**Kick-off: flat-pack hall cabinet**

Our furniture chain wants a free-standing cabinet for halls and living rooms, with two doors, two drawers and four open niches. Customers are families who keep shoes, books and linen in one place and build the furniture themselves. The style is country: white panelled fronts and a mid-brown wood-look body. We plan 3,000 a year.

**Size and weight**
- At most 1,100 mm wide, 1,300 mm high and 430 mm deep from the wall, handles included.
- At most 65 kg.
- Shoes 280 mm long must fit front to back on every shelf.
- From the front, the upright at each side must show at least 30 mm wide, like solid timber.

**Use**
- 12 kg spread over each shelf, 8 kg in each drawer, 20 kg on the top.
- No shelf may sag more than 1/200 of its length, even after years.
- Drawers open at least 190 mm, with less than 25 N when loaded, and don't drop out when pulled to the end.
- Doors open at least 85 degrees without touching the body.

**Safety**
- Standing free and empty, with all doors and drawers open, it must not tip when 150 N presses down on an open door, 50 mm from its outer edge.
- It must be possible to secure it against a climbing child.

**Surroundings**
- Heated rooms with hard floors that get mopped. The body must not soak up water from the floor.

**Assembly**
- Two people build it at home with a screwdriver and a hammer, without glue.

**Cost**
- The shop price is 249 euros, which leaves about 80 euros for the packed product at the factory gate. Please treat this as a design target from the first sketch.

Processes and suppliers are open.

# The design

**1. The loads I design for**

I add a quarter to the brief's loads: 150 N on a shelf, 100 N in a drawer, 250 N on the top. The other hard case is 150 N on an open door, which tests the hinges and the cabinet's balance.

**2. One wide column and one narrow one**

A shelf across the whole body would be 932 mm long. In 16 mm MDF (E about 2,500 N/mm²) 150 N bends it 5.2 mm at once, already over 1/200. A divider is needed.

The doors close openings 496 wide and 500 high. Two such columns would make the cabinet 1,112 mm wide, over the limit, so the niches and drawers get a 384 mm column. Three 500 mm bays would exceed the height limit, so there are two, with the doors one over the other. The drawers sit in mid-height between two pairs of niches. Overall this gives 1,000 x 1,160 mm.

**3. A heavy frame on thin sides**

- Sides 34 mm thick would show the timber look directly. They add 2 x 343 x 1,124 x 18 mm, or 10 kg, and bring the cabinet to about 66 kg, even with shorter shelves and no packing. That is too heavy.
- Doors lying over the frame would hide it.

So a stile 34 wide and 16 thick is glued and dowelled to the front edge of each 16 mm side, and all fronts sit inside the frame. The price is an 18 mm step behind each stile. The bottom and the fixed shelves are notched round it, and hinges and runners need packing.

**4. Board chosen for the price**

Solid timber must be glued up, and it moves across 359 mm of depth. The cost target decides for MDF with a wood-decor foil. At 18 mm the 4.1 m² of main board would weigh 6 kg more and use an eighth more material. The loose shelves behind the doors, 320 deep, don't need it: over 514 mm, 150 N bends them about 1.0 mm. I use 16 mm.

**5. Joints for a screwdriver**

Screws through the sides would show. Cams (34) with bolts and dry dowels pull the boards together from inner faces and undersides. On the divider, left and right shelves meet at one height. Bolt holes 12 deep from both faces of a 16 mm board would run into each other, so the two pairs of bolts are staggered by 16 mm.

**6. A foot under the divider**

The divider takes half of the 1,350 N on the shelves, drawers and top above the floor, plus own weight: about 850 N. The bare bottom would bend about 5.3 mm for every 100 N. A foot 48 x 18 mm therefore stands under the divider, at about 1 N/mm², or 6 N/mm² where it sits on its 14 mm glide. It is at the rear, where the plinth hides it from anyone standing, so the divider's front relies on the front rail and on its joints at top and bottom.

**7. Doors that clear the stile**

Each door has two 35 mm cup hinges that spring shut and swing 95 degrees. Packers 18 thick bring their plates level with the stile's inner edge. The door gap is 3 mm. With the front edge rounded to 2 mm, the door's corner passes the stile with 1.1 mm to spare, taking a mean pivot 11.8 mm from the stile.

**8. Drawers on rollers**

Wooden slides lose: 107 N of loaded drawer at a friction of 0.3 needs 32 N. Ball-bearing runners cost more. Roller runners 300 long open 215 mm. Runners of 400 would make the cabinet 447 mm deep; 350 would fit the limit but deepen every board, which neither 280 mm shoes nor a 190 mm opening needs.

A 1.5 mm lug stops the drawer at its front wheels. Loaded with 10 kg, these carry about 340 N, and the lug's slope on the wheel is 0.62, so it takes some 210 N to pull past. A second lug then catches the rear wheels.

**9. Feet as far forward as possible**

The 57 kg act about 161 mm behind the frame's front. If the cabinet stood only on its sides' glides, it would tip at 85 N on the open door. I put glides under the plinth's feet, which touch the floor up to 15 mm ahead of the frame, and dowel the plinth through the stiles.
- Righting moment: 560 N x 0.176 m = 99 Nm.
- Open doors and drawers take away about 24 Nm.
- The rest, 75 Nm over 409 mm, holds 183 N.

A child can pull harder, so a steel bracket under the top is screwed to the wall.

**10. Making the pieces at 3,000 a year**

- *Sides, divider, bottom, fixed shelves:* sawn and bored, and all but the sides routed. Notches keep the cutter's radius. Divider and shelves get a 1 mm ABS band.
- *Loose shelves, backs, drawer bottoms:* plain sawn rectangles; the shelves get routed pin seats, and the right back one hole for the wall screw.
- *Stiles, top, cornice, plinth:* routed and foil-wrapped. Bevel and groove of the plinth share one V cutter.
- *Rails, foot, packers, spacers:* ripped strips with drilled holes.
- *Doors and drawer fronts:* routed from one MDF board and painted, instead of jointed frames with panels.
- *Drawer sides and backs:* sawn, grooved and drilled.
- *Bare edges near the floor:* to be sealed with waterproof lacquer, from the sides' lower edges to the backs'. This isn't in the model yet.
- *Bought:* edge band, hinges, runners, cams with bolts, dowels, pins, knobs, door stops, glides, back clips, nails, screws, bracket and wall plug.

**11. Order of assembly**

The factory glues on bands, stiles and cornice, and the plinth's dowels. Then the buyer:
1. fits runners and door stops to the divider, then the fixed shelves from the top down;
2. adds bottom, rails and centre foot;
3. pushes on the prepared sides and locks their cams;
4. lowers the top on and locks it;
5. fits the plinth;
6. lays the cabinet on its face, squares it, and nails and clips the backs;
7. stands it up and fixes it to the wall;
8. tilts the loose shelves in past the stiles, and screws two pins in over the back of each;
9. hangs the doors, then builds and inserts the drawers.

**12. Check against the brief**

- *Size:* met. 1,000 wide, 1,160 high, 388 deep from the wall to the door knobs.
- *Mass:* met by calculation. 0.073 m³ of MDF at 750 kg/m³ is 55 kg, plus about 2 kg of fittings.
- *Shoes:* met. The shallowest shelf is 320 deep.
- *Upright:* met, 34 mm.
- *Loads:* to be tested.
- *Sag:* met at first, 0.8 mm on 514 mm with 12 kg. If creep triples it, 2.3 mm stays under the 2.6 allowed; to be tested. For the front of the bottom, which the centre foot doesn't reach, sag isn't shown: it must be worked out with the divider's load on the front rail and plinth.
- *Drawer travel:* met, 215 mm. *Opening force and stops:* to be tested.
- *Doors:* met, 95 degrees.
- *Tipping:* met by calculation, 183 N. *Climbing child:* bracket supplied; its hold in the wall is to be tested.
- *Mopped floor:* to be tested. All boards end at least 5 mm above it, on plastic glides, but a splash could still reach the sides' lower edges, and bare MDF would soak it up. The factory must therefore seal these and every other bare edge near the floor with waterproof lacquer, at some extra cost; the pieces' finishes don't include it so far.
- *Tools:* met for the cabinet, but the wall plug needs a drilled hole. Question to the buyer: may we ask families to use a drill for it?
- *Cost:* not costed. Foil-faced 16 mm MDF, routed one-piece fronts, roller runners and undamped hinges serve it. Board, fittings, labour and packing must be priced against the 80 euros before release.

The loose shelves need holding down at the back. On its four lower pins alone, an empty cupboard shelf would tip when about 77 N presses on its very front edge, because its front pins stand 32 mm in. A niche shelf would hold 126 N there. A child who climbs on either could fall. So two more pins go in over the back of each loose shelf, 2 mm clear of it, with holes for every height. They are screwed in, since no shelf rests on them and plain pins could work loose. Even 250 N on the middle of the cupboard shelf's front edge pushes up on them with only about 22 N. It also brings the front pins to about their rated 15 kg each, and at one end of that edge it would put about 29 kg on a single pin. So a heavier child, or a lighter one near an end, can still overload those. This hazard stays open until stronger front pins are chosen, for a child's weight at one end.

An empty drawer passes its first stop far more easily than a full one. The second lug's hold on an empty drawer must still be worked out and tested; if it is too weak, runners with a stronger stop are needed.

The trade-off I accept:
- Four cams inside the drawer bays need a short screwdriver.

design.py (build123d, millimetres) builds the pieces and their assembly, and ends with product, the parts list, where each made piece names the folder of its shop programs. Its other words: bodies: what moves as one, the first standing still; joins: how the copies of a body hold; joints: a tree, each at 0 in the pose drawn; holds_by: the pair that keeps a setting, or hand, or load; stops: copies that meet at the end of a range; order: each copy with the way it comes from, and how far; show: about six seconds of the product at work; carries: the load of its use; yearly: how many are made in a year; spec: the ratings, loads, sizes and flows of such a product. Part 1 of 2:

FILE: design.py
"""Flat-pack cabinet with two doors, two drawers and four open niches."""
from collections import defaultdict, namedtuple
from math import radians, sqrt, tan

from build123d import *


# The carcass front is y = 0. A hand of -1 is the left one, +1 the right one.
X, Y, Z = Vector(1, 0, 0), Vector(0, 1, 0), Vector(0, 0, 1)
LEFT, RIGHT = HANDS = -1, 1
LOW, MID, HIGH = Align.MIN, Align.CENTER, Align.MAX

BOARD, THICK, THIN = 16, 18, 3
BAND, BAND_R = 1, 0.5  # edge band on the divider and the shelves; mouldings are wrapped in foil

# Carcass
WIDTH = 1000
DEPTH = 380
STILE_W, LEFT_BAY = 34, 384
PLINTH_H, BAY_H, DRAWER_BAY, CORNICE_H = 108, 500, 196, 15
GLIDE_D, GLIDE_H, GLIDE_Y = 14, 5, (53, 309)  # under the sides, the plinth's feet and the centre foot
NOTCH_R, STILE_R = 3.5, 3  # the stile's rear edge clears the routed notches
PLAY = 0.5  # in notches, at the ends of the rails and across a drawer box
NOTCH_W, NOTCH_L = STILE_W - BOARD + PLAY, BOARD + PLAY
OUTER = WIDTH / 2 - THICK
INNER = OUTER - BOARD
SIDE_X = OUTER - BOARD / 2
OPENING = OUTER - STILE_W
DIVIDER_X = LEFT_BAY + BOARD / 2 - OPENING
RIGHT_BAY = OPENING - DIVIDER_X - BOARD / 2
REAR = DEPTH - THICK - THIN
FLOOR_Z = GLIDE_H + PLINTH_H
BOTTOM_Z = FLOOR_Z - BOARD / 2
MIDDLE_Z = FLOOR_Z + BAY_H + BOARD / 2
HEAD_Z = MIDDLE_Z + BOARD / 2 + BAY_H
TOP_Z = HEAD_Z + CORNICE_H
SHELF_Z = [MIDDLE_Z + k * (DRAWER_BAY + BOARD) for k in (-1, 0, 1)]
SPAN = {hand: INNER - hand * DIVIDER_X - BOARD / 2 for hand in HANDS}  # side to divider

# Top, cornice and plinth
NOSE_UPPER_R, NOSE_LOWER_R = 3, 6
CORNICE_OUT, COVE_R, COVE_OUT = 12, 10, 14
CORNICE_W, CORNICE_SCREW_IN = 56, 30
CORNICE_SCREW_X, CORNICE_SCREW_Y = (-384, -128, 128, 384), (93, 301)
CORNICE_NOTCH = CORNICE_W - CORNICE_OUT + NOTCH_R + PLAY  # in the divider
BEVEL, BEVEL_ANGLE, QUIRK, QUIRK_Z = 9, 30, 1, 76
FOOT_W, ARCH_H, ARCH_R = 72, 40, 70
ARCH_X = WIDTH / 2 - FOOT_W - sqrt(ARCH_R ** 2 - (ARCH_R - ARCH_H) ** 2)  # centre of each curve
FOOT_GLIDES = [Vector(hand * (WIDTH - FOOT_W) / 2, -THICK / 2) for hand in HANDS]
PLINTH_SCREW_X, PLINTH_SCREW_Y, PLINTH_SCREW_Z = (-416, -144, 144, 416), (48, 304), 68
PLINTH_DOWEL_X, PLINTH_DOWEL_Z = OPENING + 10, 24  # through each stile, which so bears on its foot
RAIL_H, REAR_RAIL_Y = 50, REAR - BOARD
RAIL_DOWEL_X, RAIL_END_DOWELS = (-208, 208), (13, 37)
CENTRE_W, CENTRE_H, CENTRE_SCREWS = 48, PLINTH_H - BOARD, (-12, 12)  # foot under the divider, on the rear rail
STILE_DOWEL_Z = (160, 480, 780, 1050)

# Loose shelves, on pins in 32 mm system holes
NICHE_Z = [(FLOOR_Z + SHELF_Z[0] - BOARD / 2) / 2, (SHELF_Z[2] + BOARD / 2 + HEAD_Z) / 2]
DOOR_Z = [MIDDLE_Z + k * (BAY_H + BOARD) / 2 for k in (-1, 1)]
LOOSE_Z = {LEFT: NICHE_Z, RIGHT: DOOR_Z}
LOOSE_DEPTH, LOOSE_GAP = {LEFT: 339, RIGHT: 320}, 2
PIN_D, PIN_IN, PIN_PITCH = 5, 7.5, 32
PIN_Y = {LEFT: (37, 325), RIGHT: (69, 325)}
PIN_OVER = 20  # from a shelf's rear pins up to the two that hold its back down; their collars pass over it
TILT = 19  # rolled so far, a loose shelf passes the stile
SEAT_R, SEAT_L = 3, 7  # hollows under a shelf that keep it from sliding off its pins

# Backs: nailed round the outside, and clamped at their seam by clips on the middle of the divider
BACK_INSET, SEAM, CLIP_D, CLIP_T = 1, 5, 18, 2
BACK_H = TOP_Z + BOARD - BOTTOM_Z + BOARD / 2 - 2 * BACK_INSET
NAIL_X, NAIL_Z = (-128, 0, 128), range(150, 1101, 190)
BACK_Z = FLOOR_Z - BOARD + BACK_INSET

# Anti-tip bracket under the top; its screw passes through the back into a plug in the wall
BRACKET_W, BRACKET_LEG, BRACKET_T, BRACKET_IN, BRACKET_SCREWS = 40, 50, 2.5, 35, (-10, 10)
WALL_SCREW_D, WALL_HOLE, WALL_HOLE_DOWN = 5, 5.5, 38
PLUG_D, PLUG_L, PLUG_BORE = 8, 40, 3.5

# Fronts
GAP, BORDER, BAR_W, EDGE_R = 3, 66, 29, 2
FIELD_DEPTH, BAR_DEPTH, FIELD_SLOPE = 5, 1.5, 30
DOOR_X, DOOR_W, DOOR_H = OPENING - RIGHT_BAY / 2, RIGHT_BAY - 2 * GAP, BAY_H - 2 * GAP
DRAWER_X, FRONT_W, FRONT_H = LEFT_BAY / 2 - OPENING, LEFT_BAY - 2 * GAP, DRAWER_BAY - 2 * GAP
DRAWER_Z = [z + (DRAWER_BAY + BOARD) / 2 for z in SHELF_Z[:2]]
FIELD_W, FIELD_H = (DOOR_W - BAR_W) / 2 - BORDER, (DOOR_H - BAR_W) / 2 - BORDER
KNOB_D, KNOB_RING_D, KNOB_X = 28, 16, 32 - DOOR_W / 2
KNOB_H, KNOB_RIM_Z, KNOB_STEM_D = 24, 17.5, 11
M4, KNOB_TAP = 4, 16

# Concealed slide-on hinge with a 35 mm cup, inset; its plate is on a packer that is level with the stile
CUP_D, CUP_PLAY, CUP_H, CUP_IN, CUP_SCREW_IN, CUP_SCREWS = 35, 0.2, 11.5, 26.5, 32.5, (-24, 24)
PLATE_BACK, PLATE_H, PLATE_SCREWS = 37, 5, (-16, 16)
PLATE_L, RIB_W, RIB_H, ARM_H, CLAMP_BACK = 38, 9, 13.5, 15, 49  # the arm is clamped on the plate's rib
PIVOT_DEEP, PIVOT_IN, SWING, HINGE_Z = 8.6, 11.8, 95, (-165, 165)
PACKER_H, PACKER_SCREWS = 100, (-36, 36)
STOP_W, STOP_L, STOP_H, STOP_SEAT, STOP_SCREWS = 14, 40, 10, 5, (-12, 12)  # door stop

# Roller runner 300, and the drawer box on it
RUNNER_L, RUNNER_H, RUNNER_GAP, STEEL, STROKE = 300, 24, 12.5, 1.2, 215
RUNNER_Z, RUNNER_UNDER, WHEEL_D, WHEEL_IN = -88, 3, 20, 14  # from the front's middle
CABINET_SCREWS, CABINET_HOLE = (37, 165, 261), 6.5
DRAWER_SCREWS, DRAWER_HOLE, DRAWER_SCREW_IN = (40, 150, 250), 4, 6
SYSTEM_D, SYSTEM_L, SYSTEM_HEAD, SYSTEM_PILOT = 6.3, 13, 8, 5  # system screw
RUNNER_SET, WHEEL_TOP, MOUTH, LUG = 2, 26, 48, 1.5  # the runners stand clear of the front's back
HOP, RELEASE, LIFT = 14, 250, 25  # a drawer is lifted over its stops, and further out off its runners
SPACER_H, SPACER_SCREWS = 40, (85, 229)
RUNNER_Y = BOARD + RUNNER_SET
BOX_H, BOX_BACK_Y, BOX_SCREW_Z = 140, RUNNER_L - BOARD, (45, 109)
GROOVE_Z, GROOVE_W, GROOVE_DEPTH, GROOVE_PLAY = 12, 3.5, 6, 0.5
BOX_INSIDE = LEFT_BAY - 2 * RUNNER_GAP - PLAY - 2 * BOARD
BOX_SIDE_X, BOX_Z = (BOX_INSIDE + BOARD) / 2, RUNNER_Z + RUNNER_UNDER
SPACER_Z = [z + RUNNER_Z + RUNNER_H / 2 for z in DRAWER_Z]

# 15 mm cams with 34 mm bolts, and 8 x 30 dowels; the rows differ, so a shelf fits one way only
CAM_D, CAM_H, CAM_BACK = 15, 12, 34
CAM_TURN = 90  # here a cam first bears on its bolt; it is tight at about 180
BOLT_PILOT, BOLT_IN, BOLT_HOLE = 5, 11, 8
DOWEL_D, DOWEL_L, DOWEL_IN = 8, 30, 10
Row = namedtuple("Row", "along cams dowels")
SIDE_ROW = Row(Y, (53, 309), (85, 277))
DIVIDER_ROW = {LEFT: Row(Y, (53, 309), (117, 245)), RIGHT: Row(Y, (69, 325), (101, 293))}
TOP_ROW = Row(Y, (117, 277), (69, 325))  # clear of the upper hinge
BOX_ROW = Row(Z, (45, 109), (77,))
FIXED_Z = {LEFT: SHELF_Z, RIGHT: [MIDDLE_Z]}
FOOT_SCREWS, FOOT_DOWELS = (85, 277), (53, 309)  # bottom to divider

# Chipboard screws: 4 mm ones join boards, 3.5 mm ones hold fittings
PILOT, CLEAR, SINK, SMALL_PILOT, SMALL_HEAD, FITTING_HOLE = 2.8, 4.5, 8, 2.5, 1.75, 4.2
BLIND, PLINTH_PILOT, LONG_PILOT = 12, 15, 26  # depths: in a face, in the plinth, in an edge


# ---- Holes. Each is drilled at its mouths, along way, in the piece being built

def spread(start, along, steps):
    return [Vector(start) + along * step for step in steps]


def bore(mouths, way, d, depth):
    with Locations(*[Plane(mouth, z_dir=-way).location for mouth in mouths]):
        Hole(d / 2, depth)


def countersink(mouths, way, d=CLEAR, head=SINK, depth=THICK):
    with Locations(*[Plane(mouth, z_dir=-way).location for mouth in mouths]):
        CounterSinkHole(d / 2, head / 2, depth, counter_sink_angle=90)


def face_dowels(mouths, way):
    bore(mouths, way, DOWEL_D, DOWEL_IN + 1)


def edge_dowels(mouths, way):
    bore(mouths, way, DOWEL_D, DOWEL_L - DOWEL_IN + 0.5)


def glide_pilots(mouths):
    bore(mouths, Z, SMALL_PILOT, BLIND + 1)


def bolt_holes(start, way, row):
    """The half of a cam joint that lies in a board's face."""
    bore(spread(start, row.along, row.cams), way, BOLT_PILOT, BOLT_IN + 1)
    face_dowels(spread(start, row.along, row.dowels), way)


def cam_holes(start, way, face, row):
    """The half of a cam joint that lies in a board's edge; the cams show on face."""
    mouths = spread(start, row.along, row.cams)
    bore([m + way * CAM_BACK + face * BOARD / 2 for m in mouths], -face, CAM_D, CAM_H + 0.5)
    bore(mouths, way, BOLT_HOLE, CAM_BACK - BOLT_HOLE / 2)
    edge_dowels(spread(start, row.along, row.dowels), way)


def pin_points(x, hand, steps=(0,)):
    return [Vector(x, y, z - (BOARD + PIN_D) / 2 + SEAT_R + step * PIN_PITCH)
            for z in LOOSE_Z[hand] for y in PIN_Y[hand] for step in steps]


def hold_points(x, hand, steps=(0,)):
    """Over the back of each loose shelf, where a pin keeps it from tipping."""
    return [point + Z * PIN_OVER for point in pin_points(x, hand, steps) if point.Y == PIN_Y[hand][1]]


def stile_notch(x):
    """The corner of a shelf that the stile stands in; x is the shelf's end."""
    with BuildSketch(mode=Mode.PRIVATE) as notch:
        with Locations((x, 0)):
            RectangleRounded(2 * NOTCH_W, 2 * NOTCH_L, NOTCH_R)
    extrude(notch.sketch, amount=BOARD, both=True, mode=Mode.SUBTRACT)


def mitre(x, hand):
    split(bisect_by=Plane((x, 0, 0), z_dir=(hand, -1, 0)))


# ---- Carcass

def side(hand):
    """Inner face on x = 0."""
    out = X * hand
    with BuildPart() as part:
        with Locations((hand * BOARD / 2, BOARD, GLIDE_H)):
            Box(BOARD, REAR - BOARD, HEAD_Z - GLIDE_H, align=(MID, LOW, LOW))
        for z in (BOTTOM_Z, *FIXED_Z[hand]):
            bolt_holes(Z * z, out, SIDE_ROW)
        cam_holes((hand * BOARD / 2, 0, HEAD_Z), -Z, -out, TOP_ROW)
        edge_dowels(spread((hand * BOARD / 2, BOARD, 0), Z, STILE_DOWEL_Z), Y)
        face_dowels(spread((0, REAR_RAIL_Y, FLOOR_Z - BOARD), -Z, RAIL_END_DOWELS), out)
        bore(pin_points(0, hand, (-1, 0, 1)), out, PIN_D, PIN_IN + 2)
        bore(hold_points(0, hand, (-1, 0, 1)), out, BOLT_PILOT, BOLT_IN + 1)
        glide_pilots(spread((hand * BOARD / 2, 0, GLIDE_H), Y, GLIDE_Y))
        bore(packing_screws(0, hand), out, PILOT, BLIND + 0.5)
        countersink(spread(Z * (GLIDE_H + PLINTH_SCREW_Z), Y, PLINTH_SCREW_Y), out)
    return part.part


def packing_screws(x, hand):
    """Where the runner spacers (left) and the hinge packers (right) are screwed on."""
    if hand == LEFT:
        return [Vector(x, RUNNER_Y + y, z) for z in SPACER_Z for y in SPACER_SCREWS]
    return [Vector(x, BOARD + PLATE_BACK, z + h + s) for z in DOOR_Z for h in HINGE_Z for s in PACKER_SCREWS]


def make_left_side():
    return side(LEFT)


def make_right_side():
    return side(RIGHT)


def stile(hand):
    """Inner edge on x = 0."""
    with BuildPart() as part:
        with Locations((hand * STILE_W / 2, 0, GLIDE_H)):
            Box(STILE_W, BOARD, HEAD_Z - GLIDE_H, align=(MID, LOW, LOW))
        fillet(part.edges().filter_by(Axis.Z).sort_by_distance((0, BOARD, MIDDLE_Z))[0], STILE_R)
        face_dowels(spread((hand * (SIDE_X - OPENING), BOARD, 0), Z, STILE_DOWEL_Z), -Y)
        face_dowels(spread((0, BOARD / 2, FLOOR_Z - BOARD), -Z, RAIL_END_DOWELS), X * hand)
        bore([(hand * (PLINTH_DOWEL_X - OPENING), BOARD, GLIDE_H + PLINTH_DOWEL_Z)], -Y, DOWEL_D, BOARD)
    return part.part


def make_left_stile():
    return stile(LEFT)


def make_right_stile():
    return stile(RIGHT)


def make_divider():
    with BuildPart() as part:
        with Locations((0, BAND, FLOOR_Z)):
            Box(BOARD, REAR - BAND, TOP_Z - FLOOR_Z, align=(MID, LOW, LOW))
        with BuildSketch(Plane.YZ):  # notch for the cornice
            with Locations((0, TOP_Z)):
                RectangleRounded(2 * CORNICE_NOTCH, 2 * (CORNICE_H + PLAY), NOTCH_R)
        extrude(amount=BOARD, both=True, mode=Mode.SUBTRACT)
        for hand in HANDS:
            for z in FIXED_Z[hand]:
                bolt_holes((hand * BOARD / 2, 0, z), -X * hand, DIVIDER_ROW[hand])
            bore(pin_points(hand * BOARD / 2, hand, (-1, 0, 1)), -X * hand, PIN_D, PIN_IN + 2)
            bore(hold_points(hand * BOARD / 2, hand, (-1, 0, 1)), -X * hand, BOLT_PILOT, BOLT_IN + 1)
        bore([(-BOARD / 2, RUNNER_Y + y, z) for z in SPACER_Z for y in CABINET_SCREWS], X, SYSTEM_PILOT, BLIND + 0.5)
        bore(stop_screws(BOARD / 2), -X, SMALL_PILOT, BLIND)
        cam_holes(Z * TOP_Z, -Z, X, TOP_ROW)
        edge_dowels(spread(Z * FLOOR_Z, Y, FOOT_DOWELS), Z)
        bore(spread(Z * FLOOR_Z, Y, FOOT_SCREWS), Z, PILOT, LONG_PILOT)
        bore(spread(Y * REAR, Z, NAIL_Z), -Y, PILOT, LONG_PILOT)
    return part.part


def stop_screws(x):
    return [Vector(x, BOARD + STOP_W / 2, z + s) for z in DOOR_Z for s in STOP_SCREWS]


def make_bottom():
    with BuildPart() as part:
        Box(2 * INNER, REAR, BOARD, align=(MID, LOW, MID))
        for hand in HANDS:
            stile_notch(hand * INNER)
            cam_holes(X * hand * INNER, -X * hand, -Z, SIDE_ROW)
        face_dowels(spread((DIVIDER_X, 0, BOARD / 2), Y, FOOT_DOWELS), -Z)
        countersink(spread((DIVIDER_X, 0, -BOARD / 2), Y, FOOT_SCREWS), Z)
        face_dowels([(x, y, -BOARD / 2) for x in RAIL_DOWEL_X for y in (BOARD / 2, REAR_RAIL_Y)], Z)
    return part.part


def fixed_shelf(hand):
    with BuildPart() as part:
        with Locations(Y * BAND):
            Box(SPAN[hand], REAR - BAND, BOARD, align=(MID, LOW, MID))
        stile_notch(hand * SPAN[hand] / 2)
        for end, row in ((hand, SIDE_ROW), (-hand, DIVIDER_ROW[hand])):
            cam_holes(X * end * SPAN[hand] / 2, -X * end, -Z, row)
    return part.part


def make_left_fixed_shelf():
    return fixed_shelf(LEFT)


def make_right_fixed_shelf():
    return fixed_shelf(RIGHT)


def loose_shelf(hand):
    half = SPAN[hand] / 2 - LOOSE_GAP
    with BuildPart() as part:
        with Locations(Y * (REAR - LOOSE_GAP)):
            Box(2 * half, LOOSE_DEPTH[hand] - BAND, BOARD, align=(MID, HIGH, MID))
        for end in HANDS:
            bore(spread((end * half, 0, -BOARD / 2), Y, PIN_Y[hand]), -X * end, 2 * SEAT_R, SEAT_L)
            with Locations(*spread((end * (half - SEAT_L), 0, -BOARD / 2), Y, PIN_Y[hand])):
                Sphere(SEAT_R, mode=Mode.SUBTRACT)
    return part.part


def make_niche_shelf():
    return loose_shelf(LEFT)


def make_cupboard_shelf():
    return loose_shelf(RIGHT)


def back(hand):
    """The middle of the seam behind the divider is x = 0."""
    width = OUTER - BACK_INSET - hand * DIVIDER_X - SEAM / 2
    with BuildPart() as part:
        with Locations(X * hand * (SEAM + width) / 2):
            Box(width, THIN, BACK_H, align=(MID, LOW, LOW))
        if hand == RIGHT:
            bore([(-DIVIDER_X, 0, TOP_Z - WALL_HOLE_DOWN - BACK_Z)], Y, WALL_HOLE, THIN)
    return part.part


def make_left_back():
    return back(LEFT)


def make_right_back():
    return back(RIGHT)


def rail(half):
    """Dowelled under the bottom, and at both ends."""
    Box(2 * half, BOARD, RAIL_H, align=(MID, MID, HIGH))
    edge_dowels(spread((0, 0, 0), X, RAIL_DOWEL_X), -Z)
    for hand in HANDS:
        edge_dowels(spread(X * hand * half, -Z, RAIL_END_DOWELS), -X * hand)


def make_front_rail():
    with BuildPart() as part:
        rail(OPENING - PLAY)
        countersink(spread((0, BOARD / 2, PLINTH_SCREW_Z + BOARD - PLINTH_H), X, PLINTH_SCREW_X), -Y)
    return part.part


def make_rear_rail():
    with BuildPart() as part:
        rail(INNER - PLAY)
        countersink(spread((DIVIDER_X, BOARD / 2, -RAIL_H / 2), X, CENTRE_SCREWS), -Y)
    return part.part


def make_centre_foot():  # it carries the divider, far enough back for the plinth to hide it
    with BuildPart() as part:
        Box(CENTRE_W, THICK, CENTRE_H, align=(MID, HIGH, HIGH))
        bore(spread(-Z * RAIL_H / 2, X, CENTRE_SCREWS), -Y, PILOT, PLINTH_PILOT)
        glide_pilots([(0, -THICK / 2, -CENTRE_H)])
    return part.part


def make_hinge_packer():
    with BuildPart() as part:
        Box(THICK, 2 * PLATE_BACK, PACKER_H, align=(LOW, MID, MID))
        countersink(spread((0, 0, 0), Z, PACKER_SCREWS), X)
        bore(spread((0, 0, 0), Z, PLATE_SCREWS), X, SMALL_PILOT, BLIND)
    return part.part


def make_runner_spacer():
    with BuildPart() as part:
        with Locations(-Y * RUNNER_SET):
            Box(THICK, RUNNER_L, SPACER_H, align=(HIGH, LOW, MID))
        countersink(spread((0, 0, 0), Y, SPACER_SCREWS), -X)
        bore(spread((0, 0, 0), Y, CABINET_SCREWS), -X, SYSTEM_PILOT, BLIND + 0.5)
    return part.part


# ---- Top, cornice and plinth. A moulding runs along x, with the carcass's face at y = 0

def make_top():
    with BuildPart() as part:
        with Locations(-Y * THICK):
            Box(WIDTH, THICK + REAR, BOARD, align=(MID, LOW, LOW))
        for level, radius in ((-1, NOSE_UPPER_R), (0, NOSE_LOWER_R)):
            fillet(part.faces().sort_by(Axis.Z)[level].edges().sort_by(Axis.Y)[:3], radius)
        bolt_holes(X * DIVIDER_X, Z, TOP_ROW)
        bore(cornice_screws(0), Z, PILOT, BLIND)
        bore(spread(Y * (REAR - BRACKET_IN), X, BRACKET_SCREWS), Z, SMALL_PILOT, BLIND)
    return part.part


def cornice_screws(z):
    return spread((0, CORNICE_SCREW_IN, z), X, CORNICE_SCREW_X) + [
        Vector(hand * (OUTER - CORNICE_SCREW_IN), y, z) for hand in HANDS for y in CORNICE_SCREW_Y]


def cornice_strip(start, length):
    with BuildSketch(Plane.YZ.offset(start), mode=Mode.PRIVATE) as section:
        with Locations((-CORNICE_OUT, 0)):
            Rectangle(CORNICE_W, CORNICE_H, align=(LOW, LOW))
        with Locations((-COVE_OUT, 0)):
            Circle(COVE_R, mode=Mode.SUBTRACT)
    extrude(section.sketch, amount=length, dir=X)


def make_front_cornice():
    with BuildPart() as part:
        cornice_strip(-WIDTH / 2, WIDTH)
        for hand in HANDS:
            mitre(-hand * OUTER, hand)
        countersink(spread(Y * CORNICE_SCREW_IN, X, CORNICE_SCREW_X), Z)
    return part.part


def cornice_return(hand):
    with BuildPart() as part:
        cornice_strip(-REAR, 2 * REAR)
        mitre(0, hand)
        bolt_holes(Y * BOARD / 2, Z, TOP_ROW._replace(along=X * hand))
        countersink(spread(Y * CORNICE_SCREW_IN, X * hand, CORNICE_SCREW_Y), Z)
    return part.part


def make_left_cornice():
    return cornice_return(LEFT)


def make_right_cornice():
    return cornice_return(RIGHT)


def plinth_strip(start, length):
    run = 1 / tan(radians(BEVEL_ANGLE))  # bevel and quirk have one slope
    with BuildSketch(Plane.YZ.offset(start), mode=Mode.PRIVATE) as section:
        Polygon((0, 0), (0, PLINTH_H), (BEVEL - THICK, PLINTH_H), (-THICK, PLINTH_H - BEVEL * run),
                (-THICK, QUIRK_Z + QUIRK * run), (QUIRK - THICK, QUIRK_Z), (-THICK, QUIRK_Z - QUIRK * run),
                (-THICK, 0), align=None)
    extrude(section.sketch, amount=length, dir=X)

def make_front_plinth():
    with BuildPart() as part:
        plinth_strip(-WIDTH / 2, WIDTH)
        for hand in HANDS:
            mitre(-hand * OUTER, hand)
        with BuildSketch(Plane.XZ):  # the arch between the bracket feet
            with Locations((0, ARCH_H - ARCH_R)):
                SlotCenterToCenter(2 * ARCH_X, 2 * ARCH_R)
        extrude(amount=THICK, mode=Mode.SUBTRACT)
        bore(spread(Z * PLINTH_SCREW_Z, X, PLINTH_SCREW_X), -Y, PILOT, PLINTH_PILOT)
        face_dowels(spread(Z * PLINTH_DOWEL_Z, X * PLINTH_DOWEL_X, HANDS), -Y)
        glide_pilots(FOOT_GLIDES)
    return part.part


def plinth_return(hand):
    with BuildPart() as part:
        plinth_strip(-REAR, 2 * REAR)
        mitre(0, hand)
        bore(spread(Z * PLINTH_SCREW_Z, X * hand, PLINTH_SCREW_Y), -Y, PILOT, PLINTH_PILOT)
    return part.part


def make_left_plinth():
    return plinth_return(LEFT)


def make_right_plinth():
    return plinth_return(RIGHT)


# ---- Doors and drawers. A front has its origin in the middle of its back

FACE = Plane.XZ.offset(BOARD)
CUP_POINTS = spread(X * (RIGHT_BAY / 2 - CUP_IN), Z, HINGE_Z)

CUP_SCREW_POINTS = [Vector(RIGHT_BAY / 2 - CUP_SCREW_IN, 0, h + s) for h in HINGE_Z for s in CUP_SCREWS]


def make_door():
    with BuildPart() as part:
        Box(DOOR_W, BOARD, DOOR_H, align=(MID, HIGH, MID))
        fillet(part.faces().sort_by(Axis.Y)[0].edges(), EDGE_R)
        with BuildSketch(FACE):  # the cross stands lower than the border
            Rectangle(DOOR_W - 2 * BORDER, DOOR_H - 2 * BORDER)
        extrude(amount=-BAR_DEPTH, taper=FIELD_SLOPE, mode=Mode.SUBTRACT)
        with BuildSketch(FACE):
            with GridLocations(FIELD_W + BAR_W, FIELD_H + BAR_W, 2, 2):
                Rectangle(FIELD_W, FIELD_H)
        extrude(amount=-FIELD_DEPTH, taper=FIELD_SLOPE, mode=Mode.SUBTRACT)
        bore(CUP_POINTS, -Y, CUP_D, CUP_H + 1)
        bore(CUP_SCREW_POINTS, -Y, SMALL_PILOT, BLIND)  # for 3.5 x 13 screws, since 16 mm ones would bulge the face
        bore([X * KNOB_X], -Y, CLEAR, BOARD)
    return part.part


def make_drawer_front():
    with BuildPart() as part:
        Box(FRONT_W, BOARD, FRONT_H, align=(MID, HIGH, MID))
        fillet(part.faces().sort_by(Axis.Y)[0].edges(), EDGE_R)
        with BuildSketch(FACE):
            Rectangle(FRONT_W - 2 * BORDER, FRONT_H - 2 * BORDER)
        extrude(amount=-FIELD_DEPTH, taper=FIELD_SLOPE, mode=Mode.SUBTRACT)
        with BuildSketch(Plane.XZ):  # stopped groove for the bottom
            with Locations((0, BOX_Z + GROOVE_Z + GROOVE_W / 2)):
                SlotCenterToCenter(BOX_INSIDE + 2 * GROOVE_DEPTH, GROOVE_W)
        extrude(amount=GROOVE_DEPTH, mode=Mode.SUBTRACT)
        for hand in HANDS:
            bolt_holes((hand * BOX_SIDE_X, 0, BOX_Z), -Y, BOX_ROW)
        bore([(0, 0, 0)], -Y, CLEAR, BOARD)
    return part.part


def drawer_side(hand):
    with BuildPart() as part:
        Box(BOARD, RUNNER_L, BOX_H, align=(MID, LOW, LOW))
        with Locations((-hand * (BOARD - GROOVE_DEPTH) / 2, 0, GROOVE_Z)):
            Box(GROOVE_DEPTH, RUNNER_L, GROOVE_W, align=(MID, LOW, LOW), mode=Mode.SUBTRACT)
        cam_holes((0, 0, 0), Y, -X * hand, BOX_ROW)
        countersink(spread((hand * BOARD / 2, BOX_BACK_Y, 0), Z, BOX_SCREW_Z), -X * hand)
        bore(spread((hand * (BOARD / 2 - DRAWER_SCREW_IN), RUNNER_SET), Y, DRAWER_SCREWS), Z, SMALL_PILOT, BLIND)
    return part.part


def make_left_drawer_side():
    return drawer_side(LEFT)


def make_right_drawer_side():
    return drawer_side(RIGHT)


def make_drawer_back():
    with BuildPart() as part:
        Box(BOX_INSIDE, BOARD, BOX_H, align=(MID, MID, LOW))
        with Locations((0, -BOARD / 2, GROOVE_Z)):
            Box(BOX_INSIDE, GROOVE_DEPTH, GROOVE_W, align=(MID, LOW, LOW), mode=Mode.SUBTRACT)
        for hand in HANDS:
            bore(spread(X * hand * BOX_INSIDE / 2, Z, BOX_SCREW_Z), -X * hand, PILOT, LONG_PILOT)
    return part.part


def make_drawer_bottom():
    tongue = GROOVE_DEPTH - GROOVE_PLAY
    with BuildPart() as part:
        with Locations(-Y * tongue):
            Box(BOX_INSIDE + 2 * tongue, BOX_BACK_Y - BOARD / 2 + 2 * tongue, THIN, align=(MID, LOW, LOW))
    return part.part


# ---- Bought fittings

def edge_band(board):
    """It covers the board's front edge, and shares the board's origin."""
    with BuildPart() as part:
        extrude(board.faces().sort_by(Axis.Y)[0], amount=BAND)
        fillet(part.faces().sort_by(Axis.Y)[0].edges().sort_by(SortBy.LENGTH)[-2:], BAND_R)
    return part.part


def make_knob():
    """A stem under a hollow cap, which has a bead round a domed middle."""
    rim, ring, stem = KNOB_D / 2, KNOB_RING_D / 2, KNOB_STEM_D / 2
    with BuildPart() as part:
        with BuildSketch(Plane.XZ):
            with BuildLine():
                Polyline((0, KNOB_H), (0, 0), (stem, 0), (stem + 0.5, KNOB_RIM_Z + 1))
                RadiusArc((stem + 0.5, KNOB_RIM_Z + 1), (ring - 1, KNOB_RIM_Z + 3), 2.5)
                RadiusArc((ring - 1, KNOB_RIM_Z + 3), (rim - 2.5, KNOB_RIM_Z), 6)
                Line((rim - 2.5, KNOB_RIM_Z), (rim, KNOB_RIM_Z))
                RadiusArc((rim, KNOB_RIM_Z), (ring + 1.5, KNOB_H - 1.5), -5.5)
                RadiusArc((ring + 1.5, KNOB_H - 1.5), (ring - 1.5, KNOB_H - 1), -2)
                TangentArc((0, KNOB_H), (ring - 1.5, KNOB_H - 1), tangent=(1, 0))
            make_face()
        revolve(axis=Axis.Z)
        bore([(0, 0, 0)], Z, M4, KNOB_TAP)
    return part.part


def turned(*outline):
    """A round fitting, from its (radius, z) outline."""
    with BuildPart() as part:
        with BuildSketch(Plane.XZ):
            Polygon((0, outline[0][1]), *outline, (0, outline[-1][1]), align=None)
        revolve(axis=Axis.Z)
    return part.part


def make_wood_screw(d, length):
    return turned((0.15, -length), (d / 2, 1.2 * d - length), (d / 2, -d / 2), (d, 0))


def make_system_screw():
    r, head = SYSTEM_D / 2, SYSTEM_HEAD / 2
    return turned((r - 1, -SYSTEM_L), (r, 1.5 - SYSTEM_L), (r, r - head), (head, 0))


def make_pan_screw(length):
    return turned((2, -length), (2, 0), (4, 0), (4, 1.4), (2.5, 3.1))


def make_dowel():
    r, end = DOWEL_D / 2, DOWEL_L / 2
    with BuildPart() as part:
        add(turned((r - 1, -end), (r, 1 - end), (r, end - 1), (r - 1, end)))
        with PolarLocations(r, 16, start_angle=180 / 16):  # flutes
            Hole(0.4)
    return part.part


def make_shelf_pin():
    r, tip = PIN_D / 2, 16 - PIN_IN
    return turned((r - 0.5, -PIN_IN), (r, 0.5 - PIN_IN), (r, 0), (3.5, 0), (3.5, 1.5), (r, 1.5), (r, tip - 0.5), (r - 0.5, tip))


def make_holding_pin():
    """It has a cam bolt's thread, as no shelf rests on it to keep it in."""
    r, tip = PIN_D / 2, 16 - PIN_IN
    return turned((2.3, -BOLT_IN), (3.1, 2 - BOLT_IN), (3.1, 0), (3.75, 0), (3.75, 1.5), (r, 1.5), (r, tip - 0.5), (r - 0.5, tip))


def make_door_stop():
    with BuildPart() as part:
        Box(STOP_W, STOP_L, STOP_H, align=(MID, MID, LOW))
        fillet(part.edges().filter_by(Axis.Z), EDGE_R)
        countersink(spread(Z * STOP_SEAT, Y, STOP_SCREWS), -Z, FITTING_HOLE, 4 * SMALL_HEAD)
    return part.part


def make_wall_bracket():
    """Its origin is the corner between the top and the back."""
    with BuildPart() as part:
        with BuildSketch(Plane.YZ) as section:
            Rectangle(BRACKET_LEG, BRACKET_LEG, align=HIGH)
            with Locations((-BRACKET_T, -BRACKET_T)):
                Rectangle(BRACKET_LEG, BRACKET_LEG, align=HIGH, mode=Mode.SUBTRACT)
            for corner, radius in ((0, 2 * BRACKET_T), (-BRACKET_T, BRACKET_T)):
                fillet(section.vertices().sort_by_distance((corner, corner))[0], radius)
        extrude(amount=BRACKET_W / 2, both=True)
        countersink(spread((0, -BRACKET_IN, -BRACKET_T), X, BRACKET_SCREWS), Z, FITTING_HOLE, 4 * SMALL_HEAD)
        countersink([(0, -BRACKET_T, -WALL_HOLE_DOWN)], Y, WALL_HOLE, 2 * WALL_SCREW_D)
    return part.part


def make_wall_plug():
    """Its collar keeps the back as far off the wall as the clips do."""
    r = PLUG_D / 2
    with BuildPart() as part:
        add(turned((r + 2, 0), (r + 2, CLIP_T), (r, CLIP_T), (r, PLUG_L - 2), (r - 1, PLUG_L)))
        Hole(PLUG_BORE / 2)
    return part.part


def make_back_clip():
    with BuildPart() as part:
        add(turned((CLIP_D / 2, 0), (CLIP_D / 2, CLIP_T - 1), (CLIP_D / 2 - 1, CLIP_T)))
        countersink([Z * CLIP_T], -Z)
    return part.part


def make_nail():
    return turned((0.1, -24.3), (0.8, -21.7), (0.8, 0), (1.9, 0.2), (1.9, 0.7))


def make_glide():
    with BuildPart() as part:
        add(turned((GLIDE_D / 2, 0), (GLIDE_D / 2, GLIDE_H - 1), (GLIDE_D / 2 - 1, GLIDE_H)))
        countersink([Z * (GLIDE_H - 1)], -Z, FITTING_HOLE, 4 * SMALL_HEAD)  # the head stays off the floor
    return part.part


def make_cam_bolt():
    return turned((2.3, -BOLT_IN), (3.1, 2 - BOLT_IN), (3.1, 0), (3.75, 0), (3.75, 1.5), (3, 1.5), (3, 24.9),
                  (2, 25.9), (2, 29.9), (3.4, 30.4), (3.4, 31.6), (2.6, 32.4))


def make_cam():
    """Its mouth faces +x; the wall round the off-centre track draws the bolt's head in."""
    with BuildPart() as part:
        Cylinder(CAM_D / 2, CAM_H, align=(MID, MID, HIGH))
        bore([(1.1, 0, -CAM_H)], Z, 10, 9)
        with BuildSketch(Plane.XZ):  # slot for the bolt's neck
            with Locations((3, -BOARD / 2)):
                Rectangle(CAM_D / 2, 4.6, align=(LOW, MID))
        revolve(axis=Axis.Z, revolution_arc=200, mode=Mode.SUBTRACT)
        with BuildSketch(Plane.YZ):  # mouth, open below
            with Locations((0, -CAM_H)):
                SlotCenterToCenter(2 * CAM_H - BOARD, 7.4, rotation=90)
        extrude(amount=CAM_D, mode=Mode.SUBTRACT)
        Box(7.5, 1.3, 4.4, mode=Mode.SUBTRACT)  # cross slot for the driver
        Box(1.3, 7.5, 4.4, mode=Mode.SUBTRACT)
    return part.part


def sheet_holes(seats, way, d=FITTING_HOLE):
    """Holes in a fitting's steel, over points on the wood."""
    # they are countersunk for the screws' heads
    countersink([Vector(seat) - way * SMALL_HEAD for seat in seats], way, d, 4 * SMALL_HEAD, 2)


def make_hinge_plate():
    """It seats on z = 0, and the door's back is x = 0; arm and cup share this origin."""
    with BuildPart() as part:
        with BuildSketch():
            with Locations((PLATE_BACK, 0)):
                SlotOverall(46, 14, rotation=90)
                Rectangle(PLATE_L, 16)
        extrude(amount=PLATE_H)
        countersink(spread((PLATE_BACK, 0, PLATE_H), Y, PLATE_SCREWS), -Z, FITTING_HOLE, 4 * SMALL_HEAD)
        with Locations(X * PLATE_BACK):
            Box(PLATE_L, RIB_W, RIB_H, align=(MID, MID, LOW))
        bore([X * CLAMP_BACK], Z, M4, RIB_H)
    return part.part


def make_hinge_arm():
    neck, tip = PIVOT_IN + 11, -PIVOT_DEEP - 2.1
    with BuildPart() as part:
        with Locations((PLATE_BACK - 3, 0, ARM_H)):
            Box(46, 13, ARM_H - PLATE_H - 1, align=(MID, MID, HIGH))
        with Locations((PLATE_BACK, 0, RIB_H)):  # channel for the plate's rib
            Box(PLATE_L + 4, RIB_W + 0.2, RIB_H, align=(MID, MID, HIGH), mode=Mode.SUBTRACT)
        with Locations((CLAMP_BACK - M4, 0, ARM_H)):  # fork that slides under the clamp screw's head
            Box(PLATE_L, CLEAR, ARM_H, align=(LOW, MID, MID), mode=Mode.SUBTRACT)
        with Locations((PLATE_BACK - 13, 0, ARM_H)):  # screw that sets the side gap
            Cylinder(3.2, 1.6)
        with BuildSketch(Plane.XZ):
            Polygon((tip, neck), (3, neck), (12, 8), (12, 15), (5, neck + 5), (tip, neck + 5), align=None)
            with Locations((tip, PIVOT_IN)):
                Rectangle(1.5, 12, align=(LOW, LOW))
            with Locations((-PIVOT_DEEP, PIVOT_IN)):
                Circle(1.5)
                Circle(1.03, mode=Mode.SUBTRACT)
        extrude(amount=3.8, both=True)
    return part.part


def make_hinge_cup():
    with BuildPart() as part:
        with BuildSketch(Plane.YZ):  # flange
            with Locations((0, CUP_IN)):
                Circle(CUP_D / 2 + STEEL)
            with Locations((0, CUP_SCREW_IN)):
                SlotOverall(62, 13)
        extrude(amount=STEEL)
        with BuildSketch(Plane.YZ):
            with Locations((0, CUP_IN)):
                Circle((CUP_D - CUP_PLAY) / 2)
        extrude(amount=-CUP_H)
        bore([Z * CUP_IN], -X, CUP_D - STEEL, CUP_H - 0.5)
        sheet_holes(spread(Z * CUP_SCREW_IN, Y, CUP_SCREWS), -X)
        with Locations((-PIVOT_DEEP, 0, PIVOT_IN)):
            Cylinder(1, 14.8, rotation=(90, 0, 0))
    return part.part


def make_cabinet_runner():
    """The left one: seats on z = 0 and runs back along x, y up. The right one is its mirror image."""
    deep = RUNNER_GAP - STEEL - 0.5
    with BuildPart() as part:
        Box(RUNNER_L, RUNNER_H, deep, align=LOW)
        with Locations((0, RUNNER_H / 2, STEEL)):
            Box(RUNNER_L, RUNNER_H - 2 * STEEL, deep - 2 * STEEL, align=(LOW, MID, LOW), mode=Mode.SUBTRACT)
            Box(RUNNER_L, RUNNER_H - 10, deep, align=(LOW, MID, LOW), mode=Mode.SUBTRACT)
        with Locations((0, 6, STEEL)):  # the rear wheel lifts out here
            Box(MOUTH, RUNNER_H, deep, align=LOW, mode=Mode.SUBTRACT)
        with Locations((MOUTH, RUNNER_H, STEEL)):  # second stop: the overhanging drawer presses its wheel up against it
            Box(2, 2 * STEEL, deep - STEEL, align=(LOW, HIGH, LOW))
        with Locations(X * (RUNNER_L - WHEEL_IN + WHEEL_D / 2)):  # the track's end, where the rear wheel stops
            Box(STEEL, RUNNER_H, deep, align=LOW)
        with Locations((WHEEL_IN, WHEEL_TOP - WHEEL_D / 2, STEEL)):  # front wheel
            Cylinder(WHEEL_D / 2 - 0.02, 7.9, align=(MID, MID, LOW))
        countersink(spread((0, RUNNER_H / 2, STEEL), X, CABINET_SCREWS), -Z, CABINET_HOLE, SYSTEM_HEAD)
    return part.part


def make_drawer_runner():
    top, low = WHEEL_TOP + STEEL, RUNNER_UNDER - STEEL
    with BuildPart() as part:
        with Locations((0, low, RUNNER_GAP - STEEL)):
            Box(RUNNER_L, top - low, STEEL, align=LOW)
            Box(RUNNER_L, STEEL, 13.2, align=LOW)  # under the drawer's side
        with Locations((0, top, RUNNER_GAP)):  # runs on the front wheel
            Box(RUNNER_L, STEEL, 10.9, align=(LOW, HIGH, HIGH))
        with Locations((WHEEL_IN + STROKE + sqrt(LUG * (WHEEL_D - LUG)), WHEEL_TOP, RUNNER_GAP)):
            Box(2, LUG, 10.9, align=(LOW, HIGH, HIGH))  # first stop: it meets the front wheel
        with Locations((RUNNER_L - WHEEL_IN, STEEL + WHEEL_D / 2, 2.6)):  # rear wheel and its rivet
            Cylinder(WHEEL_D / 2 - 0.02, 6.7, align=(MID, MID, LOW))
            Cylinder(2.5, RUNNER_GAP - 2.6, align=(MID, MID, LOW))
        sheet_holes(spread((0, RUNNER_UNDER, RUNNER_GAP + DRAWER_SCREW_IN), X, DRAWER_SCREWS), Y, DRAWER_HOLE)
    return part.part


# ---- Assembly. Each step places its copies and notes their joins

PLACES, JOINS = defaultdict(list), []


def copy(piece, place):
    PLACES[piece].append(place)
    return f"{piece}-{len(PLACES[piece])}"


def put(piece, at, way, travel=60, turn=0):
    return {"put": [copy(piece, Pos(at) * Rot(Z=turn))], "from": way, "travel": travel}


def fit(piece, points, way):
    """Round fittings that come from way."""
    return {"put": [copy(piece, Plane(point, z_dir=way).location) for point in points], "from": way, "travel": 45}


def dowels(points, way, glued_into=()):
    """Dowels that stand out of a board's face along way. In the knock-down joints they are dry."""
    step = fit("Dowel", [point + way * (DOWEL_L / 2 - DOWEL_IN) for point in points], way)
    JOINS.extend([name, board, "glue"] for name in step["put"] for board in glued_into)
    return step


def unit(piece, at, x_dir, z_dir):
    return copy(piece, Plane(at, x_dir=x_dir, z_dir=z_dir).location)


def banded(piece, at, **way_in):
    """A board, with the band that the factory glues on its front edge."""
    board, band = copy(piece, Pos(at)), copy(f"{piece} band", Pos(at))
    JOINS.append([band, board, "glue"])
    return [{"group": f"banded {board}", "steps": [{"put": [board]}, {"put": [band], "from": -Y, "travel": 10}]},
            {"put": [f"@banded {board}"], **way_in}]


def glide_steps(feet):
    return [fit("Glide", feet, -Z), fit("Plate screw", [foot - Z * (GLIDE_H - 1) for foot in feet], -Z)]


def cam_joint(start, way, face, row):
    """Two lists of steps: bolts and dowels before the boards meet, cams after."""
    seats = spread(start, row.along, row.cams)
    before = [fit("Cam bolt", seats, way), dowels(spread(start, row.along, row.dowels), way)]
    after = []
    for seat in seats:
        at = seat + way * CAM_BACK + face * BOARD / 2
        cam = copy("Cam", Plane(at, x_dir=-way, z_dir=face).location * Rot(Z=-CAM_TURN))
        after.append({"put": [cam], "turn": {"at": at, "axis": face, "angle": CAM_TURN}, "from": face, "travel": 20})
    return before, after


def cam_joints(joints):
    halves = [cam_joint(*joint) for joint in joints]
    return [[step for half in halves for step in half[k]] for k in (0, 1)]


NAME = {LEFT: "Left", RIGHT: "Right"}
BAY_X = {hand: hand * (INNER - SPAN[hand] / 2) for hand in HANDS}
RUNNER_X = {hand: DRAWER_X + hand * LEFT_BAY / 2 for hand in HANDS}


def cabinet_runner_steps(hand):
    way, x = -X * hand, RUNNER_X[hand]
    rails = [unit(f"{NAME[hand]} cabinet runner", (x, RUNNER_Y, z + RUNNER_Z), -Y * hand, way) for z in DRAWER_Z]
    screws = [Vector(x, RUNNER_Y + y, z) + way * STEEL for z in SPACER_Z for y in CABINET_SCREWS]
    return [{"put": rails, "from": way, "travel": 30}, fit("System screw", screws, way)]


def core_steps():
    """Divider, fixed shelves, bottom, base rails and centre foot."""
    under, face = FLOOR_Z - BOARD, DIVIDER_X + BOARD / 2
    stops = [unit("Door stop", (face, BOARD + STOP_W / 2, z), Y, X) for z in DOOR_Z]
    steps = [*banded("Divider", X * DIVIDER_X), *cabinet_runner_steps(RIGHT),
             {"put": stops, "from": X, "travel": 30}, fit("Plate screw", stop_screws(face + STOP_SEAT), X)]
    for hand in HANDS:
        for z in reversed(FIXED_Z[hand]):  # from the top down, so that the driver has room under each
            bolts, cams = cam_joint((DIVIDER_X + hand * BOARD / 2, 0, z), X * hand, -Z, DIVIDER_ROW[hand])
            steps += [*bolts, *banded(f"{NAME[hand]} fixed shelf", (BAY_X[hand], 0, z), path=[X * hand * 60]), *cams]
    steps += [{**dowels(spread((DIVIDER_X, 0, FLOOR_Z), Y, FOOT_DOWELS), Z), "from": -Z},
              put("Bottom", Z * BOTTOM_Z, -Z), fit("Long screw", spread((DIVIDER_X, 0, under), Y, FOOT_SCREWS), -Z)]
    for piece, y in (("Front rail", BOARD / 2), ("Rear rail", REAR_RAIL_Y)):
        steps += [dowels(spread((0, y, under), X, RAIL_DOWEL_X), -Z), put(piece, (0, y, under), -Z)]
    foot = Vector(DIVIDER_X, REAR_RAIL_Y - BOARD / 2, under)
    return [*steps, put("Centre foot", foot, -Z), *glide_steps([foot - Y * THICK / 2 - Z * CENTRE_H]),
            fit("Board screw", spread(foot + Y * BOARD - Z * RAIL_H / 2, X, CENTRE_SCREWS), Y)]


def hinge_plate_steps():
    seats = [Vector(OPENING, BOARD, z + h) for z in DOOR_Z for h in HINGE_Z]
    screws = [seat + Vector(-PLATE_H, PLATE_BACK, s) for seat in seats for s in PLATE_SCREWS]
    return [{"put": [unit("Hinge plate", seat, Y, -X) for seat in seats], "from": -X, "travel": 30},
            fit("Plate screw", screws, -X), fit("Clamp screw", [seat + Vector(-ARM_H, CLAMP_BACK) for seat in seats], -X)]

def wall_steps(hand):
    """A side with all that is fitted to it beforehand, pushed on and locked. The factory glues on its stile."""
    way, x, board, strip = -X * hand, hand * INNER, f"{NAME[hand]} side-1", f"{NAME[hand]} stile-1"
    bolts, cams = cam_joints(((x, 0, z), way, -Z, SIDE_ROW) for z in (BOTTOM_Z, *FIXED_Z[hand]))
    rail_ends = (hand * OPENING, BOARD / 2, FLOOR_Z - BOARD), (x, REAR_RAIL_Y, FLOOR_Z - BOARD)
    JOINS.append([strip, board, "glue"])
    if hand == LEFT:
        packing = [put("Runner spacer", (-OPENING, RUNNER_Y, z), way) for z in SPACER_Z]
    else:
        packing = [put("Hinge packer", (OPENING, BOARD + PLATE_BACK, z + h), way) for z in DOOR_Z for h in HINGE_Z]
    steps = [put(f"{NAME[hand]} side", X * x, Z),
             {**dowels(spread((hand * SIDE_X, BOARD, 0), Z, STILE_DOWEL_Z), Y, [board, strip]), "from": -Y},
             put(f"{NAME[hand]} stile", X * hand * OPENING, -Y),
             *packing, fit("Board screw", packing_screws(hand * OPENING, hand), way),
             *(cabinet_runner_steps(LEFT) if hand == LEFT else hinge_plate_steps()), *bolts,
             *[dowels(spread(end, -Z, RAIL_END_DOWELS), way) for end in rail_ends],
             *glide_steps(spread((hand * SIDE_X, 0, GLIDE_H), Y, GLIDE_Y))]
    return [{"group": f"{NAME[hand]} wall", "steps": steps}, {"put": [f"@{NAME[hand]} wall"], "from": -way, "travel": 60}, *cams]

def top_steps():
    sides = [((hand * SIDE_X, 0, HEAD_Z), -Z, -X * hand, TOP_ROW) for hand in HANDS]
    bolts, cams = cam_joints([((DIVIDER_X, 0, TOP_Z), -Z, X, TOP_ROW), *sides])
    JOINS.extend([f"{strip} cornice-1", "Top-1", "glue"] for strip in ("Front", "Left", "Right"))
    steps = [put("Top", Z * TOP_Z, Z), put("Front cornice", Z * HEAD_Z, -Z),
             *[put(f"{NAME[hand]} cornice", (hand * OUTER, 0, HEAD_Z), -Z, turn=90 * hand) for hand in HANDS],
             fit("Cornice screw", cornice_screws(HEAD_Z), -Z), put("Wall bracket", (0, REAR, TOP_Z), -Z),
             fit("Fitting screw", spread((0, REAR - BRACKET_IN, TOP_Z - BRACKET_T), X, BRACKET_SCREWS), -Z), *bolts]
    return [{"group": "top", "steps": steps}, {"put": ["@top"], "from": Z, "travel": 60}, *cams]


def plinth_steps():
    z = GLIDE_H + PLINTH_SCREW_Z
    front = [put("Front plinth", Z * GLIDE_H, -Y), *glide_steps([foot + Z * GLIDE_H for foot in FOOT_GLIDES]),
             dowels(spread(Z * (GLIDE_H + PLINTH_DOWEL_Z), X * PLINTH_DOWEL_X, HANDS), Y, ["Front plinth-1"])]
    steps = [{"group": "plinth", "steps": front}, {"put": ["@plinth"], "from": -Y, "travel": 60},
             fit("Board screw", spread((0, BOARD, z), X, PLINTH_SCREW_X), Y)]
    for hand in HANDS:
        steps += [put(f"{NAME[hand]} plinth", (hand * OUTER, 0, GLIDE_H), X * hand, turn=90 * hand),
                  fit("Board screw", spread((hand * INNER, 0, z), Y, PLINTH_SCREW_Y), -X * hand)]
    return steps


def back_steps():
    """The backs square the carcass, which lies on its face for this. Then it is stood up and fixed to the wall."""
    y, steps = REAR + THIN, []
    for hand in HANDS:
        nails = spread((hand * SIDE_X, y, 0), Z, NAIL_Z)
        nails += [Vector(BAY_X[hand] + x, y, z) for x in NAIL_X for z in (BOTTOM_Z, *FIXED_Z[hand], TOP_Z + BOARD / 2)]
        steps += [put(f"{NAME[hand]} back", (DIVIDER_X, REAR, BACK_Z), Y), fit("Nail", nails, Y)]
    clips, anchor = spread((DIVIDER_X, y, 0), Z, NAIL_Z), Vector(0, y, TOP_Z - WALL_HOLE_DOWN)
    return [*steps, fit("Back clip", clips, Y), fit("Board screw", [clip + Y * CLIP_T for clip in clips], Y),
            fit("Wall plug", [anchor], Y), {**fit("Wall screw", [anchor - Y * (THIN + BRACKET_T)], -Y), "travel": 60}]


def shelf_steps(hand, shelf):
    """A loose shelf goes in from the front, tilted, and is laid down behind the stile."""
    steps = [fit("Shelf pin", pin_points(hand * INNER, hand), -X * hand),
             fit("Shelf pin", pin_points(DIVIDER_X + hand * BOARD / 2, hand), X * hand)]
    JOINS.extend([f"{shelf}-{k // len(PIN_Y[hand]) + 1}", pin, "rests"] for step in steps for k, pin in enumerate(step["put"]))
    for z in LOOSE_Z[hand]:
        turn = {"at": (hand * (INNER - LOOSE_GAP), 0, z + BOARD / 2), "axis": Y * hand, "angle": TILT}
        steps += banded(shelf, (BAY_X[hand], 0, z), turn=turn, path=[-X * hand * (NOTCH_W - 1), -Y * DEPTH])
    steps += [fit("Holding pin", hold_points(hand * INNER, hand), -X * hand),
              fit("Holding pin", hold_points(DIVIDER_X + hand * BOARD / 2, hand), X * hand)]
    return steps


def drawer_steps(k):
    middle = Vector(DRAWER_X, BOARD, DRAWER_Z[k])
    box = middle + Z * BOX_Z
    bolts, cams = cam_joints((box + X * hand * BOX_SIDE_X, Y, -X * hand, BOX_ROW) for hand in HANDS)
    steps = [put("Drawer front", middle, -Y), fit("Knob", [middle - Y * (BOARD - FIELD_DEPTH)], -Y),
             fit("Knob screw", [middle], Y), *bolts,
             *[put(f"{NAME[hand]} drawer side", box + X * hand * BOX_SIDE_X, Y) for hand in HANDS], *cams,
             put("Drawer bottom", box + Z * GROOVE_Z, Y, DEPTH), put("Drawer back", box + Y * BOX_BACK_Y, Y)]
    for hand in HANDS:
        outside = box + X * hand * (BOX_SIDE_X + BOARD / 2)
        start = outside + Y * RUNNER_SET
        runner = unit(f"{NAME[hand]} drawer runner", start + X * hand * RUNNER_GAP - Z * RUNNER_UNDER, -Y * hand, -X * hand)
        steps += [fit("Long screw", spread(outside + Y * BOX_BACK_Y, Z, BOX_SCREW_Z), X * hand),
                  {"put": [runner], "from": -Z, "travel": 40},
                  fit("Fitting screw", spread(start - X * hand * DRAWER_SCREW_IN - Z * SMALL_HEAD, Y, DRAWER_SCREWS), -Z)]
    return steps


def door_steps(k):
    middle = Vector(DOOR_X, BOARD, DOOR_Z[k])
    hinges = [[unit(half, (OPENING, BOARD, middle.Z + h), Y, -X) for half in ("Hinge cup", "Hinge arm")] for h in HINGE_Z]
    return [put("Door", middle, -Y), fit("Knob", [middle + X * KNOB_X - Y * BOARD], -Y),
            fit("Knob screw", [middle + X * KNOB_X], Y),
            *[{"put": hinge, "from": Y, "travel": 30} for hinge in hinges],
            fit("Fitting screw", [middle + point + Y * SMALL_HEAD for point in CUP_SCREW_POINTS], Y)]


DRAWERS, DOORS = ["lower drawer", "upper drawer"], ["lower door", "upper door"]
ORDER = [*core_steps(), *wall_steps(LEFT), *wall_steps(RIGHT), *top_steps(), *plinth_steps(), *back_steps(),
         *shelf_steps(LEFT, "Niche shelf"), *shelf_steps(RIGHT, "Cupboard shelf")]
for k, name in enumerate(DOORS):  # the arms slide on their plates from the front; the door is held open for it
    ORDER += [{"group": name, "steps": door_steps(k)}, {"put": [f"@{name}"], "from": -Y, "travel": 120}]
DRAWER_PATH = [-Y * STROKE, Z * LUG, -Y * HOP, -Z * LUG, -Y * (RELEASE - STROKE - HOP), Z * LIFT, -Y * 100]
for k, name in enumerate(DRAWERS):  # lifted over the front wheels and the stops, and rolled home
    ORDER += [{"group": name, "steps": drawer_steps(k)}, {"put": [f"@{name}"], "path": DRAWER_PATH}]
MOVING = {group["group"]: [name for step in group["steps"] for name in step["put"] if "Hinge arm" not in name]
          for group in ORDER if group.get("group") in DRAWERS + DOORS}


def copies(piece, shape):
    return [place * shape for place in PLACES[piece]]


if __name__ == "__main__":
    assembly = Compound(children=[
        *copies("Divider", make_divider()),  # Divider
        *copies("Left side", make_left_side()),  # Left side
        *copies("Right side", make_right_side()),  # Right side
        *copies("Left stile", make_left_stile()),  # Left stile
        *copies("Right stile", make_right_stile()),  # Right stile
        *copies("Bottom", make_bottom()),  # Bottom
        *copies("Top", make_top()),  # Top
        *copies("Front cornice", make_front_cornice()),  # Front cornice
        *copies("Left cornice", make_left_cornice()),  # Left cornice
        *copies("Right cornice", make_right_cornice()),  # Right cornice
        *copies("Front plinth", make_front_plinth()),  # Front plinth
        *copies("Left plinth", make_left_plinth()),  # Left plinth
        *copies("Right plinth", make_right_plinth()),  # Right plinth
        *copies("Front rail", make_front_rail()),  # Front rail
        *copies("Rear rail", make_rear_rail()),  # Rear rail
        *copies("Centre foot", make_centre_foot()),  # Centre foot
        *copies("Left fixed shelf", make_left_fixed_shelf()),  # Left fixed shelf
        *copies("Right fixed shelf", make_right_fixed_shelf()),  # Right fixed shelf
        *copies("Niche shelf", make_niche_shelf()),  # Niche shelf
        *copies("Cupboard shelf", make_cupboard_shelf()),  # Cupboard shelf
        *copies("Left back", make_left_back()),  # Left back
        *copies("Right back", make_right_back()),  # Right back
        *copies("Hinge packer", make_hinge_packer()),  # Hinge packer
        *copies("Runner spacer", make_runner_spacer()),  # Runner spacer
        *copies("Door", make_door()),  # Door
        *copies("Drawer front", make_drawer_front()),  # Drawer front
        *copies("Left drawer side", make_left_drawer_side()),  # Left drawer side
        *copies("Right drawer side", make_right_drawer_side()),  # Right drawer side
        *copies("Drawer back", make_drawer_back()),  # Drawer back
        *copies("Drawer bottom", make_drawer_bottom()),  # Drawer bottom
        *copies("Divider band", edge_band(make_divider())),  # Divider band
        *copies("Left fixed shelf band", edge_band(make_left_fixed_shelf())),  # Left fixed shelf band
        *copies("Right fixed shelf band", edge_band(make_right_fixed_shelf())),  # Right fixed shelf band
        *copies("Niche shelf band", edge_band(make_niche_shelf())),  # Niche shelf band
        *copies("Cupboard shelf band", edge_band(make_cupboard_shelf())),  # Cupboard shelf band
        *copies("Knob", make_knob()),  # Knob
        *copies("Hinge plate", make_hinge_plate()),  # Hinge plate
        *copies("Hinge arm", make_hinge_arm()),  # Hinge arm
        *copies("Hinge cup", make_hinge_cup()),  # Hinge cup
        *copies("Left cabinet runner", make_cabinet_runner()),  # Left cabinet runner
